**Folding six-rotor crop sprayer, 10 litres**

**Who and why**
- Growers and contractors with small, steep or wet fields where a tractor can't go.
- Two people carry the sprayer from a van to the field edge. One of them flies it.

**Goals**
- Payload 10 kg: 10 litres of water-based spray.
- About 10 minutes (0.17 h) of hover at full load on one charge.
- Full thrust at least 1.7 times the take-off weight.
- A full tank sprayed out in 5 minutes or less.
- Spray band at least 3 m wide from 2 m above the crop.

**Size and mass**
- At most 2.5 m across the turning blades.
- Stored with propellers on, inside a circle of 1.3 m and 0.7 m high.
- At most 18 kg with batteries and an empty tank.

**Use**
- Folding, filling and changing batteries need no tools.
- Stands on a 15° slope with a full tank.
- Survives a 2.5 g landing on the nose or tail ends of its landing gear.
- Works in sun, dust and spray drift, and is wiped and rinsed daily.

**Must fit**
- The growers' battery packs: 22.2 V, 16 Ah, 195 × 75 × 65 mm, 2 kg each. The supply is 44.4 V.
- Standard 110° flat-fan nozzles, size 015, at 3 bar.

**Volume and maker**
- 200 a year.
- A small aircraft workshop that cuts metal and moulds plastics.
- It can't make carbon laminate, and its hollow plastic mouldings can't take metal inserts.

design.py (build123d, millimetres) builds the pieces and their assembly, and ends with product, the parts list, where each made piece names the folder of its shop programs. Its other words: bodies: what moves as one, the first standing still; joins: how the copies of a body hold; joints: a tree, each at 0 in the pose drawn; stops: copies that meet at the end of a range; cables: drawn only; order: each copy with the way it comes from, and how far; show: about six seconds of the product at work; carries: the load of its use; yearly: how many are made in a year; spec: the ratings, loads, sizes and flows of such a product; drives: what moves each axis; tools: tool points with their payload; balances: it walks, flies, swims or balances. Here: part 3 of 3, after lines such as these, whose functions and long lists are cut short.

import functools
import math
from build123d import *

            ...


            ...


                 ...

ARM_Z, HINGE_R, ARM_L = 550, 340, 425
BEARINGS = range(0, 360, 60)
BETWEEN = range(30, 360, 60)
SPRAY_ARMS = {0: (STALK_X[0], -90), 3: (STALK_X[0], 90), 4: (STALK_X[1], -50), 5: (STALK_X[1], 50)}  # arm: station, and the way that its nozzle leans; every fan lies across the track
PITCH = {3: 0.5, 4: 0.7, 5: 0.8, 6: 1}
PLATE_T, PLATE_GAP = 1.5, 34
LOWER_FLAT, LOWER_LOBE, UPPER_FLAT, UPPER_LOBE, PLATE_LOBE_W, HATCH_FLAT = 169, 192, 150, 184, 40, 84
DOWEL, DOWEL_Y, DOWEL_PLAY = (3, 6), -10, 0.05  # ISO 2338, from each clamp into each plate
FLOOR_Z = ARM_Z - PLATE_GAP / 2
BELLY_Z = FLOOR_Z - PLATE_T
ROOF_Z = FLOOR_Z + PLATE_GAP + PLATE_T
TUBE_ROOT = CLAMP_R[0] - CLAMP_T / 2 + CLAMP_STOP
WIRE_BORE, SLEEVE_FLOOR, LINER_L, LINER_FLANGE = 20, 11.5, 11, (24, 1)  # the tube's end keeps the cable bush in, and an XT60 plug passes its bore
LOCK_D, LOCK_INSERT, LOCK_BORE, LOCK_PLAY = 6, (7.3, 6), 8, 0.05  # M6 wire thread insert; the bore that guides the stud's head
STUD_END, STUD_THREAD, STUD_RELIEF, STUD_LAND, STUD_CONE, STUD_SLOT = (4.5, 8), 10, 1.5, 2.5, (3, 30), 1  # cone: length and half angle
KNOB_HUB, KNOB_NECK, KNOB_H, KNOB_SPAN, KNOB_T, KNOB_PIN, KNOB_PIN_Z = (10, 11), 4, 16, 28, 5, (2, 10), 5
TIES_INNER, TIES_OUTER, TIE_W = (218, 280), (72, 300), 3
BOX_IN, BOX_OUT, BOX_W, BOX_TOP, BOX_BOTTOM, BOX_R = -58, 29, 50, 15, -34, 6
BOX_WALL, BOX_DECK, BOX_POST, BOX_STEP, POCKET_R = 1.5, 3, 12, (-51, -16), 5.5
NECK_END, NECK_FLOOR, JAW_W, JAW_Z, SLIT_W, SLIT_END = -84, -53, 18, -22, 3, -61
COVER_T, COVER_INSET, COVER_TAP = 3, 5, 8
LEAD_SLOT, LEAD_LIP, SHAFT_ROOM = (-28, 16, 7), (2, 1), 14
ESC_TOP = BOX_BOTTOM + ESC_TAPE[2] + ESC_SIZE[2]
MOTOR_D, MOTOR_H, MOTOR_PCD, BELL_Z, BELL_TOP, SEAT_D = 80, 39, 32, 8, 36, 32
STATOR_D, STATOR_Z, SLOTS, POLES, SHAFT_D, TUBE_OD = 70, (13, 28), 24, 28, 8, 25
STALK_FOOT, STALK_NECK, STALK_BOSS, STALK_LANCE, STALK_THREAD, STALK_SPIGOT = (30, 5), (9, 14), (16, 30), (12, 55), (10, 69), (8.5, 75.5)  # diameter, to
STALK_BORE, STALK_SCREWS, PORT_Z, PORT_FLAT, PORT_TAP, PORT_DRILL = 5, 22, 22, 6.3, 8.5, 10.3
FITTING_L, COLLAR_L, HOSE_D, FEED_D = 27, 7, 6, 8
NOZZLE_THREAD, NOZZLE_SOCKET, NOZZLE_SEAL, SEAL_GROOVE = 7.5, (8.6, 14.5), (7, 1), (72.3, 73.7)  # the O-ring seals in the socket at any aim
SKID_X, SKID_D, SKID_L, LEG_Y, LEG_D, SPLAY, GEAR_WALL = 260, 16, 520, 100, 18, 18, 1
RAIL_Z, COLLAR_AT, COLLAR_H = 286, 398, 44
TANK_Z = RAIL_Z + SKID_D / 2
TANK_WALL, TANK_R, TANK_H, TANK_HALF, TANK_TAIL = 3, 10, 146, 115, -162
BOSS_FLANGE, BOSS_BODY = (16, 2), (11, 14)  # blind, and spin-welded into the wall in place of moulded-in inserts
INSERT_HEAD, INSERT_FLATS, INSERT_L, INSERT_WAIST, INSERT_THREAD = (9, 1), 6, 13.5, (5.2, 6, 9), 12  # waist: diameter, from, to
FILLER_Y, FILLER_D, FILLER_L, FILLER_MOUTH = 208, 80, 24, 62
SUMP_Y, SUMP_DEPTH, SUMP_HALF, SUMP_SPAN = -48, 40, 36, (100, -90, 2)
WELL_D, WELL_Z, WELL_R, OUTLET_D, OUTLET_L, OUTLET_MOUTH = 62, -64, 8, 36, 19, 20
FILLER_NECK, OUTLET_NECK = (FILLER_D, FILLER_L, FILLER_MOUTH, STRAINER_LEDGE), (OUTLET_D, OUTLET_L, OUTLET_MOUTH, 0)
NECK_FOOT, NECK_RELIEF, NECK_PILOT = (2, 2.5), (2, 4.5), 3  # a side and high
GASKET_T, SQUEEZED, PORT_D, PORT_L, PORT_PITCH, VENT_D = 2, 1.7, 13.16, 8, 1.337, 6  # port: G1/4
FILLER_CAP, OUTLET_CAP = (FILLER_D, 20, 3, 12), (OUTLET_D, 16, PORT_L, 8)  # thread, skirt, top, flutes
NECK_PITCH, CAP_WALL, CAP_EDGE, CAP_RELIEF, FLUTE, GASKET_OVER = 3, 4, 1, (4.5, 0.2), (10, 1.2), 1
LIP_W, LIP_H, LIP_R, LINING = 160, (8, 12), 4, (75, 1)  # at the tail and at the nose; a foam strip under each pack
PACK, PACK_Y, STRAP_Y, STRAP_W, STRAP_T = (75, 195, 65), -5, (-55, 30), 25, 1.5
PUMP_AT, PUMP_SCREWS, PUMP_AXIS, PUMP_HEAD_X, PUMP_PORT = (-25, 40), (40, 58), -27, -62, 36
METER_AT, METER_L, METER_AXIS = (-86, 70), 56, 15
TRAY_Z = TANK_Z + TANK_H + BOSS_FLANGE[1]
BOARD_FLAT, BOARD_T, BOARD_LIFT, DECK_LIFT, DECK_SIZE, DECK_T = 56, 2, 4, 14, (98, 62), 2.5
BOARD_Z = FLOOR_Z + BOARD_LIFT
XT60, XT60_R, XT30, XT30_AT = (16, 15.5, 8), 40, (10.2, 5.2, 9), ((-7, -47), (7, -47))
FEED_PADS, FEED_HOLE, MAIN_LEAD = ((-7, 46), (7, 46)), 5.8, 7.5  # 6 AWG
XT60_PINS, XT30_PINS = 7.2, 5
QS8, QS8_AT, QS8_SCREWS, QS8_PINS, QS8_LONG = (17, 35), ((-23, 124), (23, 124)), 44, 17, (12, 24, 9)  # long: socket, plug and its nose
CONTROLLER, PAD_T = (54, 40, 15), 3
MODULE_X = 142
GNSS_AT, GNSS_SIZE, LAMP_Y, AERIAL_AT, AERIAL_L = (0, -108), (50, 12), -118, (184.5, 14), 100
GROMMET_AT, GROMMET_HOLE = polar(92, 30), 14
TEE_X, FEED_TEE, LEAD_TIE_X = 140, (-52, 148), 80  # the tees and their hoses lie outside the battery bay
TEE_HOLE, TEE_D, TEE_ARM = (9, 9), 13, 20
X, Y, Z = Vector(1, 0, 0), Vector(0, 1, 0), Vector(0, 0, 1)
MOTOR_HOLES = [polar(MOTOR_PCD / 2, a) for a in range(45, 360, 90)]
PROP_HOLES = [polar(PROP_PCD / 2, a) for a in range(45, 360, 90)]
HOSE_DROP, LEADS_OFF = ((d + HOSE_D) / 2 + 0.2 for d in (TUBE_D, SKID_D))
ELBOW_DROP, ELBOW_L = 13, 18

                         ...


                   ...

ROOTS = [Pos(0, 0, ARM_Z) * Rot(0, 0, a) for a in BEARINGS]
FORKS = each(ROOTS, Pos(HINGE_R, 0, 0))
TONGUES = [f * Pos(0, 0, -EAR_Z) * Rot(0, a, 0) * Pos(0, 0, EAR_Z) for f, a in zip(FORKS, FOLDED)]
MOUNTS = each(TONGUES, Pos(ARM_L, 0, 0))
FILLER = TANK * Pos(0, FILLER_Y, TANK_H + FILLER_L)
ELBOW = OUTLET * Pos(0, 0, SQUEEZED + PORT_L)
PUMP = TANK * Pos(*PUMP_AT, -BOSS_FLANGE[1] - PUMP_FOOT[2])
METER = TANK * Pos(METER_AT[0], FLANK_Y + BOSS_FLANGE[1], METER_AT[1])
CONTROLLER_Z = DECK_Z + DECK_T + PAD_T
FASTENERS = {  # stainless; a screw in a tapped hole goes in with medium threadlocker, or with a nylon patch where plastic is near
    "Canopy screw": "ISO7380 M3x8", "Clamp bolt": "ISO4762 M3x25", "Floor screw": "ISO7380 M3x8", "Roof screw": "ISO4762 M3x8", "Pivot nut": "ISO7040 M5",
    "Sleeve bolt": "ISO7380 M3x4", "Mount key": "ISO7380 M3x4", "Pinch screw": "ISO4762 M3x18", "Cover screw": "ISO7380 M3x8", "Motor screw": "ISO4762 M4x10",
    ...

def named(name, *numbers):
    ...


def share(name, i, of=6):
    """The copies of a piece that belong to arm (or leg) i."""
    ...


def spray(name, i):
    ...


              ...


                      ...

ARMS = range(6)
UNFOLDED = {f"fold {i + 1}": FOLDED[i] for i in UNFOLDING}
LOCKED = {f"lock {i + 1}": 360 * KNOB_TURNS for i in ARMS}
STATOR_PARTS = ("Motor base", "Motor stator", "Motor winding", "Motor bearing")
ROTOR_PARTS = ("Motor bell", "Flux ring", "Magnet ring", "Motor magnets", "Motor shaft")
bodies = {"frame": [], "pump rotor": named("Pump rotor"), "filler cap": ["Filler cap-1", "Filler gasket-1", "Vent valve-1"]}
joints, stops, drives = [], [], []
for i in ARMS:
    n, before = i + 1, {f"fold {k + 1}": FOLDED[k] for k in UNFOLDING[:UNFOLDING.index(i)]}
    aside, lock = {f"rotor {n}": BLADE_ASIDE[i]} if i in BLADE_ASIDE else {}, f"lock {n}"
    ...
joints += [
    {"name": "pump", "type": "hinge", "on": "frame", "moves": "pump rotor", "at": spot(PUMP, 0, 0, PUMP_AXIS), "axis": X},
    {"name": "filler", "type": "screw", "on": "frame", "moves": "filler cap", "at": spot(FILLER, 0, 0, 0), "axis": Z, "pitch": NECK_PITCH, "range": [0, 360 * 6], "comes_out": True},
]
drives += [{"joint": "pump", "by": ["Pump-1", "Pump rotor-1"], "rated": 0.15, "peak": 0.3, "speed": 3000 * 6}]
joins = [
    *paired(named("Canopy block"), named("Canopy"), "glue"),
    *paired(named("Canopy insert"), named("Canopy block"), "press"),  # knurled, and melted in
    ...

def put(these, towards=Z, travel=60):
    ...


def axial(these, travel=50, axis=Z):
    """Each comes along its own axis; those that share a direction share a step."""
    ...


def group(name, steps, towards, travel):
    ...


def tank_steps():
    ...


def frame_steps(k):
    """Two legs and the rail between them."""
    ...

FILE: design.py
def arm_steps(i):
    one = lambda name: share(name, i)
    bolts, bushes, out = one("Sleeve bolt"), one("Cable bush"), way(TONGUES[i], X)
    drive = [{"put": one("Motor mount")}, *axial(bushes[2:]), *axial(one("Lead grommet"), 15), *put(shares(STATOR_PARTS + ROTOR_PARTS, i), way(MOUNTS[i], Z)), *axial(one("Motor screw"), 60)]
    cover = [{"put": one("Mount cover")}, *axial(one("Thermal tape")), *axial(one("Speed controller"))]
    drive += [*group(f"cover {i + 1}", cover, way(MOUNTS[i], -Z), 40), *axial(one("Cover screw"))]
    if i in SPRAY_ARMS:
        drive += [*axial(spray("Nozzle stalk", i)), *axial(spray("Stalk screw", i), 80), *axial(spray("Push fitting", i) + spray("Release collar", i)),
                  *axial(spray("Nozzle nut", i)), *axial(spray("Nozzle seal", i)), *put(spray("Nozzle body", i) + spray("Nozzle cap", i), way(MOUNTS[i], -Z), 30)]
    outer = [{"put": one("Hinge tongue")}, *axial(bushes[1:2]), *axial(one("Pivot bush"), 15), *axial(one("Thrust washer"), 15), *put(one("Outer tube"), out), *axial(bolts[2:], 15),
             *group(f"drive {i + 1}", drive, out, 50), *axial(one("Mount key"), 15), *axial(one("Pinch screw"))]
    return [{"put": one("Hinge fork")}, *axial(one("Lock insert"), 15), *axial(one("Knob stud"), 50, -Z), *axial(one("Lock knob"), 20), *axial(one("Knob pin"), 20),
            *axial(bushes[:1]), *axial(one("Inner tube"), 50, -Z), *axial(bolts[:2], 15), *group(f"outer arm {i + 1}", outer, way(FORKS[i], X), 40),
            *axial(one("Pivot pin")), *axial(one("Pivot washer"), 15), *axial(one("Pivot nut"), 15)]


def floor_steps():
    board = [{"put": ["Distribution board-1"]}, *put(named("Arm socket") + named("Small socket"))]
    clamps = [step for k in range(12) for step in group(f"clamp {k + 1}", [{"put": named(("Stop clamp", "Root clamp")[k % 2], k // 2)}, *axial(named("Clamp dowel", k, k + 12), 10)], Z, 20)]
    return [{"put": ["Lower plate-1"]}, *put(["Grommet-1"]), *put(named("Standoff")), *clamps, *axial(named("Floor screw")), *put(named("Battery socket")), *axial(named("Flange screw")),
            *put(named("Hose tee") + ["Status lamp-1", "Aerial-1"], -Z), *axial(named("Tee bolt")), *axial(named("Tee nut") + ["Aerial nut-1"], 15), *axial(named("Deck bolt")), *put(named("Board spacer")),
            *group("board", board, Z, 50), *put(named("Deck spacer")), *put(["Controller deck-1"]), *axial(named("Deck nut"), 15),
            *put(["Damping pad-1"]), *put(["Flight controller-1"])]


order = [
    *tank_steps(),
    *group("tail legs", frame_steps(0), -Y, 120), *group("nose legs", frame_steps(1), Y, 220), *axial(named("Tank bolt")),
    *put(named("Skid"), -Y, 420), *axial(named("Gear bolt")[::4]), *axial(named("Gear nut")[::4], 15), *axial(named("Skid sleeve"), 150),
    *group("floor", floor_steps(), Z, 150), *put(named("Leg post")), *put(["Upper plate-1"]), *axial(named("Roof screw")), *axial(named("Socket screw"), 60),
    *[step for i in ARMS for step in group(f"arm {i + 1}", arm_steps(i), way(ROOTS[i], X), 300)],
    *axial(named("Key screw") + named("Clamp bolt")), *[{"put": [copy], "path": [[*polar(XT60[0] / 2 + 1, a), 0], [0, 0, 60]]} for copy, a in zip(named("Arm plug"), BEARINGS)], *axial(named("Small plug"), 30),
    *put(["Power module-1", "Radio receiver-1", "Satellite receiver-1"]),
    *[{"put": [band], "in_place": "tied"} for band in named("Cable tie") + named("Lead tie")],
    *group("canopy", [{"put": ["Canopy-1"]}, *put(named("Canopy block"), -Z, 30), *put(named("Canopy insert"), -Z, 15)], Z, 100),
    *[{"put": [copy], "path": [[0, 0, -20], [*polar(500, a), 0]]} for copy, a in zip(named("Canopy screw"), BETWEEN)],
    *[step for i in (0, 1, 2, 3, 5, 4) for step in (*axial(blade(i), 15), *axial(share("Propeller plate", i), 15), *axial(share("Propeller screw", i), 25))],
    {"put": named("Battery"), "path": [[0, 0, LIP_H[0] + 1], [0, -300, 0]]}, *[{"put": [strap], "in_place": "threaded"} for strap in named("Battery strap")], *axial(named("Battery plug"), 15),
]


# ---- Cables and hoses
# 44.4 V: two protected 6S 16 Ah 20C packs in series, 6 AWG, through the anti-spark QS8 plugs (the isolator) to the distribution board.
#   Hover at full load takes 70 A (3,200 rpm and 1.3 N m a rotor) and 1.6 times the weight 145 A. Packs, plugs, leads and board bear the six motors' peak together, 246 A.
#   Speed controllers 1 to 6: a 60 A fuse and an XT60 socket each, 14 AWG through the arm, 12 A in hover, 41 A at peak; three phase leads to each motor, which needs no encoder or brake.
#   Each arm's leads slide in one braided sleeve; a loop behind the plug gives and takes the 35 mm that the fold draws.
#   Pump, with its own controller: 5 A fuse, XT30, 2 A. Power module: 2 A fuse, XT30, 0.5 A.
# 5 V, 3 A: power module to the flight controller, which feeds radio receiver, satellite receiver, status lamp and flow meter through their leads.
# Signals: an S.BUS lead from the radio receiver to the flight controller, and from there a pulse lead to each speed controller and to the pump.
#   There is no stop button: a radio command cuts the motors.
HOME = Location()


def leg_of(body, place, *points):
    return [[body, spot(place, *p), way(place, Vector(v).normalized())] for p, v in points]


def fixed(*points): return leg_of("frame", HOME, *points)
def cable(d, finish, points): return {"d": d, "finish": finish, "through": points}
def shifted(points, by): return [[body, p + by, v] for body, p, v in points]


LOOP_AT, LOOP_R, BRAID_D = 84, 13, 9
HOSE_BOW = ((-30, 22, -22), (28, 36, -18))  # beside the fork and beside the tongue: the slack that the arm takes up as it is raised


def service_loop(i, y, start, end):
    """One turn beside the arm's line, between two heights."""
    turn = lambda a: ((LOOP_AT + (LOOP_R - y) * sin(a), LOOP_R - (LOOP_R - y) * cos(a), start + (end - start) * a / 360), (cos(a), sin(a), 0))
    return leg_of("frame", ROOTS[i], *map(turn, range(0, 361, 90)))


def in_the_arm(i, y, z):
    arm = f"arm {i + 1}"
    return (leg_of("frame", ROOTS[i], ((TUBE_ROOT + 5, y, z), X), ((HINGE_R - 8, y, z), X))
            + leg_of(arm, TONGUES[i], ((8, y, z), X)) + leg_of(arm, MOUNTS[i], ((NECK_FLOOR + LINER_L, y, z), X)))


def down_the_arm(i, y, z):
    return in_the_arm(i, y, z) + leg_of(f"arm {i + 1}", MOUNTS[i], ((NECK_FLOOR + LINER_L + 14 + z, y, ESC_TOP), -Z))


def spray_hose(i, start):
    arm, side, under = f"arm {i + 1}", 1 if i == 3 else -1, -HOSE_DROP
    inner, outer = ((x, side * y, z) for x, y, z in HOSE_BOW)
    return (fixed(*start) + leg_of("frame", ROOTS[i], *[((r, 0, under), X) for r in TIES_INNER]) + leg_of("frame", FORKS[i], (inner, (1, side * 1.1, 0.1)))
            + leg_of(arm, TONGUES[i], (outer, (1, -side * 0.3, 0.4)), *[((x, 0, under), X) for x in TIES_OUTER])
            + leg_of(arm, MOUNTS[i], ((NECK_END - 14, 0, -35), (1, 0, -1.1)), ((SPRAY_ARMS[i][0] - PORT_FLAT - FITTING_L - COLLAR_L, 0, BOX_BOTTOM - COVER_T - PORT_Z), X)))


POLES_RED_BLACK = ((1, "red rubber"), (-1, "black rubber"))
BOARD_TOP, PORT_LEVEL, TEE_Z, HOSE = BOARD_Z + BOARD_T, CONTROLLER_Z + 7, BELLY_Z - TEE_D / 2, "clear"
HALF_X, HALF_Y, MODULE_Z, PLUG_TOP = CONTROLLER[0] / 2, CONTROLLER[1] / 2 - 1.5, ROOF_Z + 7, BOARD_Z + BOARD_T + 2 * XT30[2]
cables = []
for i in ARMS:
    for s, colour in POLES_RED_BLACK:
        start = BOARD_TOP + XT60[2] / 2 - ARM_Z
        cables.append(cable(3.2, colour, leg_of("frame", ROOTS[i], ((XT60_R + 2 * XT60[0], s * XT60_PINS / 2, start), X)) + service_loop(i, s * 1.7, start, -1) + down_the_arm(i, s * 1.7, -1)))
    across, ahead = round(2 * cos(BEARINGS[i])), round(sin(BEARINGS[i]))
    port = ((across * 8, ahead * HALF_Y, PORT_LEVEL), (0, ahead, 0)) if ahead else ((across * HALF_X / 2, 0, PORT_LEVEL - 3), (across, 0, 0))
    cables.append(cable(2, "white plastic", fixed(port) + service_loop(i, 0, 8, 3) + down_the_arm(i, 0, 2)))
    cables.append(cable(BRAID_D, "black fabric", in_the_arm(i, 0, 0)))
    for y in (-4, 0, 4):
        cables.append(cable(2.5, "black rubber", leg_of(f"arm {i + 1}", MOUNTS[i], ((-4, y, ESC_TOP), Z), ((LEAD_SLOT[0], y, BOX_TOP - BOX_DECK - 1), Z),
                                                        ((LEAD_SLOT[0], y, BOX_TOP + STATOR_Z[0] - 3.5), Z))))
for (x, y), (pad_x, pad_y), (s, colour) in zip(QS8_AT, FEED_PADS, POLES_RED_BLACK):
    near, far, plug_end, cup, bend = y - QS8_PINS / 2, y + QS8_PINS / 2, FLOOR_Z - sum(QS8_LONG[:2]), FLOOR_Z + 4, 3 * MAIN_LEAD + 0.5
    cables.append(cable(MAIN_LEAD, colour, fixed(((x, near, cup), Z), ((x, near - bend, cup + bend), -Y), ((pad_x, pad_y + bend, BOARD_TOP + bend), ((pad_x - x) / 2, -bend, 0)), ((pad_x, pad_y, BOARD_TOP), -Z))))
    for pin, z, finish in ((near, plug_end - bend, colour), (far, plug_end - 36, POLES_RED_BLACK[s > 0][1])):
        cables.append(cable(MAIN_LEAD, finish, fixed(((x, PACK_Y + PACK[1] / 2, z), Y), ((x, pin, plug_end), Z))))
cables.append(cable(MAIN_LEAD, "black rubber", fixed(((QS8_AT[0][0], far, cup), Z), ((0, far, cup + QS8_AT[1][0]), X), ((QS8_AT[1][0], far, cup), -Z))))
THROUGH_GROMMET = fixed(((*GROMMET_AT, FLOOR_Z + 5), -Z), ((*GROMMET_AT, BELLY_Z - 3), -Z), ((88, 62, 495), (0.2, 0.8, -1)), ((98, 104, 450), (0, 0.3, -1)))

TO_PUMP = (fixed(((LEAD_TIE_X + 28, LEG_Y + LEADS_OFF, RAIL_Z + 40), -Z), ((LEAD_TIE_X, LEG_Y + LEADS_OFF, RAIL_Z), -X), ((LEAD_TIE_X - 24, LEG_Y, RAIL_Z - 20), (-0.2, -1, -0.2)))
           + leg_of("frame", PUMP, ((38, 0, PUMP_AXIS), -X)))
for s, colour in POLES_RED_BLACK:
    cables.append(cable(2.4, colour, fixed(((XT30_AT[1][0] + s * XT30_PINS / 2, XT30_AT[1][1], PLUG_TOP), Z), ((30, -44, PLUG_TOP + 20 - s * 2), X), ((62, -10, PLUG_TOP + 18 - s * 2), (0.4, 1, -0.1)))
                        + shifted(THROUGH_GROMMET, Vector(s * 1.5, 1.5, 0)) + shifted(TO_PUMP, Vector(s, -0.8, -s * 1.3))))
    cables.append(cable(2, colour, fixed(((XT30_AT[0][0] + s * XT30_PINS / 2, XT30_AT[0][1], PLUG_TOP), Z), ((-30, -42, MODULE_Z + s * 1.5), -X), ((-MODULE_X + 17, -8, MODULE_Z + s * 1.5), -X))))
cables += [
    cable(2, "white plastic", fixed(((HALF_X, 12, PORT_LEVEL), X)) + shifted(THROUGH_GROMMET, Vector(1.5, -1.5, 0)) + shifted(TO_PUMP, Vector(2, 1.6, 0))),
    cable(2, "grey plastic", fixed(((HALF_X, 8, PORT_LEVEL), X)) + shifted(THROUGH_GROMMET, Vector(-1.5, -1.5, 0))[:3] + fixed(((86, 96, 466), (-0.4, 1, -0.6)), ((50, 106, 450), -X), ((-45, 106, 450), -X), ((-64, 104, 415), -Z))
          + leg_of("frame", METER, ((7.4, 20, 7.4), (-1, 0, -1)))),
    cable(3, "black plastic", fixed(((-MODULE_X + 17, 6, MODULE_Z), X), ((-85, 8, MODULE_Z), X), ((-HALF_X, 10, PORT_LEVEL + 2), X))),
    *[cable(1.5, colour, fixed(((MODULE_X - 13, s - 6, MODULE_Z), -X), ((85, s - 8, MODULE_Z), -X), ((HALF_X, s - 10, PORT_LEVEL + 2), -X))) for s, colour in (*POLES_RED_BLACK, (3, "white plastic"))],
    cable(3, "black plastic", fixed(((0, GNSS_AT[1] + GNSS_SIZE[0] / 2, ROOF_Z + 4), Y), ((0, -HALF_Y, PORT_LEVEL), Y))),
    cable(2, "grey plastic", fixed(((-4, -HALF_Y, PORT_LEVEL), -Y), ((-2, -76, PORT_LEVEL - 8), (0, -1, -0.3)), ((0, LAMP_Y, FLOOR_Z + 4), -Z), ((0, LAMP_Y, BELLY_Z), -Z))),
    cable(1.5, "black plastic", fixed(((*AERIAL_AT, FLOOR_Z + 3), Z), ((AERIAL_AT[0] + 1, AERIAL_AT[1], ROOF_Z), Z), ((AERIAL_AT[0] - 10, 10, MODULE_Z + 2), -X), ((MODULE_X + 13, 6, MODULE_Z), -X))),
    # Liquid: sump, pump, flow meter, three tees, four nozzles
    cable(FEED_D, HOSE, leg_of("frame", ELBOW, ((ELBOW_L + 4, 0, ELBOW_DROP), X)) + fixed(((-75, SUMP_Y, 206), (-1, 0, 0.7)), ((-104, SUMP_Y + 8, 243), (-0.15, 0.5, 1)))
          + leg_of("frame", PUMP, ((PUMP_HEAD_X, -PUMP_PORT, PUMP_AXIS), Y))),
    cable(HOSE_D, HOSE, leg_of("frame", PUMP, ((PUMP_HEAD_X, PUMP_PORT, PUMP_AXIS), Y), ((PUMP_HEAD_X, 56, PUMP_AXIS), Y), ((PUMP_HEAD_X, 81, PUMP_AXIS + 25), Z))
          + leg_of("frame", METER, ((0, METER_AXIS, -METER_L / 2), Z))),
    cable(HOSE_D, HOSE, leg_of("frame", METER, ((0, METER_AXIS, METER_L / 2), Z)) + fixed(((METER_AT[0] + 4, LEG_Y + 4, TRAY_Z + 10), (0.3, 0, 1)),
          ((FEED_TEE[0] - 4, FEED_TEE[1] - TEE_ARM - 20, TEE_Z - 22), (0.4, 0, 1)), ((FEED_TEE[0], FEED_TEE[1] - TEE_ARM, TEE_Z), Y))),
    *[cable(HOSE_D, HOSE, fixed(((FEED_TEE[0] + s * TEE_ARM, FEED_TEE[1], TEE_Z), X * s), *[((60, FEED_TEE[1], TEE_Z), X)] * (s > 0),
                                ((s * (TEE_X - 12), LEG_Y, TEE_Z), (s * 0.5, -1, 0)), ((s * TEE_X, TEE_ARM, TEE_Z), -Y))) for s in (1, -1)],
    *[cable(HOSE_D, HOSE, spray_hose(i, [((s * x, 0, TEE_Z), X * s) for x in (TEE_X + TEE_ARM, LOWER_LOBE)])) for i, s in ((0, 1), (3, -1))],
    *[cable(HOSE_D, HOSE, spray_hose(i, [((s * TEE_X, -TEE_ARM, TEE_Z), -Y), ((s * (TEE_X - 12), -LEG_Y, TEE_Z), (-s * 0.4, -1, 0)), ((s * 103, -162, TEE_Z), -Y)])) for i, s in ((5, 1), (4, -1))],
]


# ---- Pieces
def made(name, material, finish, **more):
    return {name: {"folder": name.lower().replace(" ", "_"), "material": material, "finish": finish, **more}}


def bought(name, what, finish, material, grams, **more):
    return {name: {"bought": what, "finish": finish, "material": material, "grams": grams, **more}}


def thread(male, d, start, end, pitch=None):
    return {"male": male, "d": d, "pitch": pitch or PITCH[d], "from": list(start), "to": list(end)}


def neck_thread(d, length, mouth, ledge):
    return [thread(True, d, (0, 0, 0), (0, 0, NECK_FOOT[1] + NECK_RELIEF[1] - length), NECK_PITCH)]


MILKY, STRONG = "#e4e8ec plastic", "aluminium 7075-T6"
ALLOY, NYLON, LAMINATE, BLACK, CARBON, WHITE = "aluminium 6061-T6", "PA6-GF30", "phenolic laminate", "#161618 anodised aluminium", "#1d1e21 plastic", "#eef1f6 plastic"
MOTOR = "brushless outrunner motor 7015, 130 rpm/V, 12S 44.4 V 1600 W, 24N28P, N42SH magnets"
PUMP_UNIT, FITTING, ELBOW_UNIT = "brushless motor 44 V 60 W with diaphragm pump head, 5 L/min, 3.5 bar, IP67, push-in ports", "push-in fitting M6 for 6 mm hose", "push-in elbow G1/4 for 8 mm hose"
NOZZLE, BOSS_UNIT = "spray nozzle with anti-drip valve and flat fan cap 110-015", "blind HDPE spin-weld boss with moulded-in M4 brass insert"
pieces = {
    **made("Lower plate", STRONG, BLACK), **made("Upper plate", STRONG, BLACK), **made("Controller deck", LAMINATE, CARBON), **made("Battery tray", "aluminium 5052-H32", BLACK),
    **made("Canopy", "ASA", WHITE), **made("Canopy block", "ASA", WHITE), **made("Root clamp", ALLOY, BLACK), **made("Stop clamp", ALLOY, BLACK), **made("Standoff", ALLOY, "#a3162b anodised aluminium"),
    **made("Inner tube", STRONG, BLACK), **made("Outer tube", STRONG, BLACK), **made("Leg", STRONG, BLACK), **made("Skid", STRONG, BLACK), **made("Tank rail", STRONG, BLACK),
    **made("Knob stud", "stainless steel 303", "stainless steel", threads=[thread(True, LOCK_D, (0, 0, 0), (0, 0, STUD_RELIEF - STUD_THREAD))]),
    **made("Hinge fork", ALLOY, BLACK), **made("Hinge tongue", ALLOY, BLACK), **made("Pivot pin", "stainless steel 420", "stainless steel"), **made("Lock knob", NYLON, CARBON),
    **made("Thrust washer", "stainless spring steel 301", "stainless steel"),
    **made("Motor mount", ALLOY, BLACK), **made("Mount cover", "aluminium 5052-H32", BLACK), **made("Propeller plate", ALLOY, BLACK), **made("Nozzle stalk", ALLOY, BLACK),
    **made("Leg socket", ALLOY, BLACK), **made("Skid tee", NYLON, CARBON), **made("Rail tee", NYLON, CARBON), **made("Tank collar", NYLON, CARBON),
    **made("Skid sleeve", "foam", "#202020 foam"), **made("Distribution board", "FR4", "green plastic"),
    **made("Tank", "HDPE", MILKY), **made("Filler neck", "HDPE", MILKY, threads=neck_thread(*FILLER_NECK)), **made("Outlet neck", "HDPE", MILKY, threads=neck_thread(*OUTLET_NECK)),
    **made("Filler cap", "acetal (POM)", CARBON, threads=[thread(False, FILLER_D, (0, 0, -CAP_RELIEF[0]), (0, 0, -FILLER_CAP[1]), NECK_PITCH)]),
    **made("Outlet cap", "acetal (POM)", WHITE, threads=[thread(False, OUTLET_D, (0, 0, -CAP_RELIEF[0]), (0, 0, -OUTLET_CAP[1]), NECK_PITCH),
                                                         thread(False, PORT_D, (0, 0, PORT_L), (0, 0, 0), PORT_PITCH)]),
    **made("Filler gasket", "rubber EPDM", "black rubber"), **made("Outlet gasket", "rubber EPDM", "black rubber"),
    **{name: {"bought": size, "finish": "stainless steel" if name in ("Sleeve bolt", "Mount key", "Pivot nut", "Pinch screw") else "black stainless steel"} for name, size in FASTENERS.items()},
    **{name: {"bought": f"ISO2338 {d}x{length}", "finish": "stainless steel"} for name, (d, length) in (("Clamp dowel", DOWEL), ("Knob pin", KNOB_PIN))},
    **bought("Lock insert", "screw-locking wire thread insert M6 x 6, dry-film lubricated", "stainless steel", "stainless steel 304", 0.6,
             threads=[thread(male, d, (0, 0, 0), (0, 0, LOCK_INSERT[1]), PITCH[LOCK_D]) for male, d in ((True, LOCK_INSERT[0]), (False, LOCK_D))]),
    **bought("Leg post", "aluminium spacer 5.5 x 10 x 34", BLACK, ALLOY, 5),
    **bought("Pivot washer", "stack of 10 disc springs 12 x 5.2 x 0.6, 2.3 kN at 0.5 mm", "stainless steel", "stainless spring steel 301", 4.4), "Canopy insert": {"bought": "INSERT M3x5", "finish": "brass"},
    **bought("Pivot bush", "flanged fabric-phenolic plain bearing 6 x 8 x 6", "grey plastic", LAMINATE, 0.3),
    **bought("Cable bush", "flanged nylon bush 18 x 20 x 12", CARBON, "PA6", 1), **bought("Lead grommet", "oval rubber grommet 16 x 7", "black rubber", "rubber", 0.4),
    **bought("Thermal tape", "double-sided heat-conducting tape 0.5 mm", "white plastic", "acrylic", 0.6),
    **bought("Motor base", MOTOR, BLACK, ALLOY, 62, threads=[thread(False, 4, (x, y, 0), (x, y, 8)) for x, y in MOTOR_HOLES]),
    **bought("Motor stator", MOTOR, "steel", "electrical steel M270-35A", 140), **bought("Motor winding", MOTOR, "copper", "copper", 70),
    **bought("Motor bearing", MOTOR, "steel", "bearing steel 100Cr6", 7), **bought("Motor shaft", MOTOR, "steel", "stainless steel 420", 17),
    **bought("Motor bell", MOTOR, "#0e0e10 paint", ALLOY, 43, threads=[thread(False, 3, (x, y, MOTOR_H), (x, y, MOTOR_H - 7)) for x, y in PROP_HOLES]),
    **bought("Flux ring", MOTOR, "#0e0e10 paint", "mild steel S235", 77),
    **bought("Motor magnets", MOTOR, "nickel", "neodymium", 55), **bought("Magnet ring", MOTOR, "aluminium", ALLOY, 7),
    **bought("Propeller CCW", "carbon propeller 26 x 8.5, anticlockwise", "#24262b plastic", "carbon fibre", 68),
    **bought("Propeller CW", "carbon propeller 26 x 8.5, clockwise", "#24262b plastic", "carbon fibre", 68),
    **bought("Speed controller", "potted brushless speed controller 12S 44.4 V 60 A", "dark grey paint", ALLOY, 55),
    **bought("Push fitting", FITTING, CARBON, "acetal (POM)", 7, threads=[thread(True, 6, (0, 0, 0), (0, 0, -4))]), **bought("Release collar", FITTING, "#2f62d8 plastic", "acetal (POM)", 0.5),
    **bought("Nozzle body", NOZZLE, CARBON, "PP", 14, threads=[thread(False, STALK_THREAD[0], (0, 0, 0), (0, 0, NOZZLE_THREAD), 1)]), **bought("Nozzle cap", NOZZLE, "#17a07a plastic", "acetal (POM)", 6),
    "Nozzle seal": {"bought": "ORING {}x{}".format(*NOZZLE_SEAL), "finish": "black rubber", "material": "rubber FKM"}, "Nozzle nut": {"bought": f"ISO4035 M{STALK_THREAD[0]}x1", "finish": "black stainless steel"},
    **bought("Cable tie", "cable tie 3 x 150", CARBON, "PA6", 0.4, flexible=True), **bought("Lead tie", "cable tie 3 x 100", CARBON, "PA6", 0.3, flexible=True),
    **bought("Tank boss", BOSS_UNIT, MILKY, "HDPE", 1.2),
    **bought("Tank insert", BOSS_UNIT, "brass", "brass C360", 2.5,
             threads=[thread(False, 4, (0, 0, BOSS_FLANGE[1]), (0, 0, BOSS_FLANGE[1] - INSERT_THREAD))]),
    **bought("Vent valve", "one-way vent valve for a 6 mm hole", "black rubber", "rubber EPDM", 0.3),
    **bought("Strainer", "tank strainer basket 62 mm", WHITE, "PP", 10),
    **bought("Outlet elbow", ELBOW_UNIT, CARBON, "acetal (POM)", 16, threads=[thread(True, PORT_D, (0, 0, 0), (0, 0, 1 - PORT_L), PORT_PITCH)]),
    **bought("Elbow collar", ELBOW_UNIT, "#2f62d8 plastic", "acetal (POM)", 1),
    **bought("Pump", PUMP_UNIT, CARBON, NYLON, 298), **bought("Pump rotor", PUMP_UNIT, "steel", "stainless steel 420", 90), **bought("Pump foot", PUMP_UNIT, "black rubber", "rubber EPDM", 1),
    **bought("Flow meter", "turbine flow meter 0.2 to 6 L/min, 5 V, push-in ports", WHITE, "acetal (POM)", 35), **bought("Hose tee", "push-in tee for 6 mm hose", CARBON, "acetal (POM)", 9),
    **bought("Battery", "lithium polymer battery pack 6S 22.2 V 16 Ah 20C with protection and thermistor", "#141416 plastic", "PVC", 2000),
    **bought("Battery strap", "hook and loop strap 25 x 500", "black fabric", "fabric", 12, flexible=True),
    **bought("Tray lining", "self-adhesive closed-cell foam tape 75 x 1", "#202020 foam", "foam", 3),
    **bought("Battery socket", "QS8 flanged socket, 8 mm contacts, 150 A, 300 A peak", CARBON, "PA6", 24, threads=[thread(False, 3, (s * QS8_SCREWS / 2, 0, 0), (s * QS8_SCREWS / 2, 0, -4)) for s in (-1, 1)]),
    **bought("Battery plug", "QS8-S anti-spark plug, 8 mm contacts, 150 A, 300 A peak", CARBON, "PA6", 22),
    **bought("Arm socket", "XT60PW socket 60 A", "yellow plastic", "PA6", 4), **bought("Arm plug", "XT60 plug 60 A", "yellow plastic", "PA6", 4),
    **bought("Small socket", "XT30U socket 15 A", "yellow plastic", "PA6", 1), **bought("Small plug", "XT30U plug 15 A", "yellow plastic", "PA6", 1),
    **bought("Board spacer", "nylon spacer 3.2 x 6 x 4", WHITE, "PA6", 0.1), **bought("Deck spacer", "nylon spacer 3.2 x 6 x 14", WHITE, "PA6", 0.3),
    **bought("Damping pad", "self-adhesive damping foam 3 mm", "grey foam", "foam", 1),
    **bought("Flight controller", "flight controller with gyros, accelerometers and barometer, 5 V 2 W", "dark grey paint", ALLOY, 60),
    **bought("Power module", "power module 12S to 5 V 3 A", "dark grey paint", ALLOY, 35), **bought("Radio receiver", "radio receiver 2.4 GHz, 5 V", CARBON, "ABS", 15),
    **bought("Satellite receiver", "GNSS receiver with compass, 5 V", CARBON, "ABS", 35), **bought("Status lamp", "LED status lamp 5 V 0.5 W", CARBON, "PC", 8),
    **bought("Aerial", "rod aerial 2.4 GHz, bulkhead mount", CARBON, "ABS", 14, threads=[thread(True, 6, (0, 0, 0), (0, 0, PLATE_T + 3), 0.75)]),
    **bought("Aerial nut", "panel nut M6 x 0.75", "brass", "brass C360", 0.5, threads=[thread(False, 6, (0, 0, 0), (0, 0, 2), 0.75)]),
    **bought("Grommet", "rubber grommet 10 x 14", "black rubber", "rubber", 1),
}

product = {
    "name": "Folding six-rotor crop sprayer, 10 litres",
    "yearly": 200,
    "pieces": pieces, "bodies": bodies, "joins": joins, "joints": joints, "stops": stops, "drives": drives, "cables": cables, "order": order,
    "balances": True,
    "tools": [{"on": "Tank-1", "at": [0, 0, TANK_Z + TANK_H / 2], "payload_kg": 10}],
    "carries": [{"on": ["Tank-1"], "newtons": 100}],
    "show": [
        *[{"move": {name: angle}, "seconds": 0.45} for name, angle in UNFOLDED.items()],
        {"move": LOCKED, "seconds": 0.6},
        {"move": {"pump": 2160, **{f"rotor {i + 1}": 2160 * (-1) ** i for i in ARMS}}, "seconds": 2.5, "steady": True},
    ],
    "spec": {
        "grams": 14700,  # an estimate, with batteries and an empty tank
        "volts": 44.4, "watts": 3100, "run_hours": 0.17,
        "loads": [{"in": "Tank-1", "bar": 0.03},  # vented: only the head of its liquid
                  {"joint": "fold 1", "newton_metres": 34}],  # one rotor at full thrust
        "flows": [{"of": "water", "bar": 0.03, "in": spot(FILLER, 0, 0, -10), "out": spot(ELBOW, ELBOW_L - 2, 0, ELBOW_DROP), "bore": 6}],
    },
}
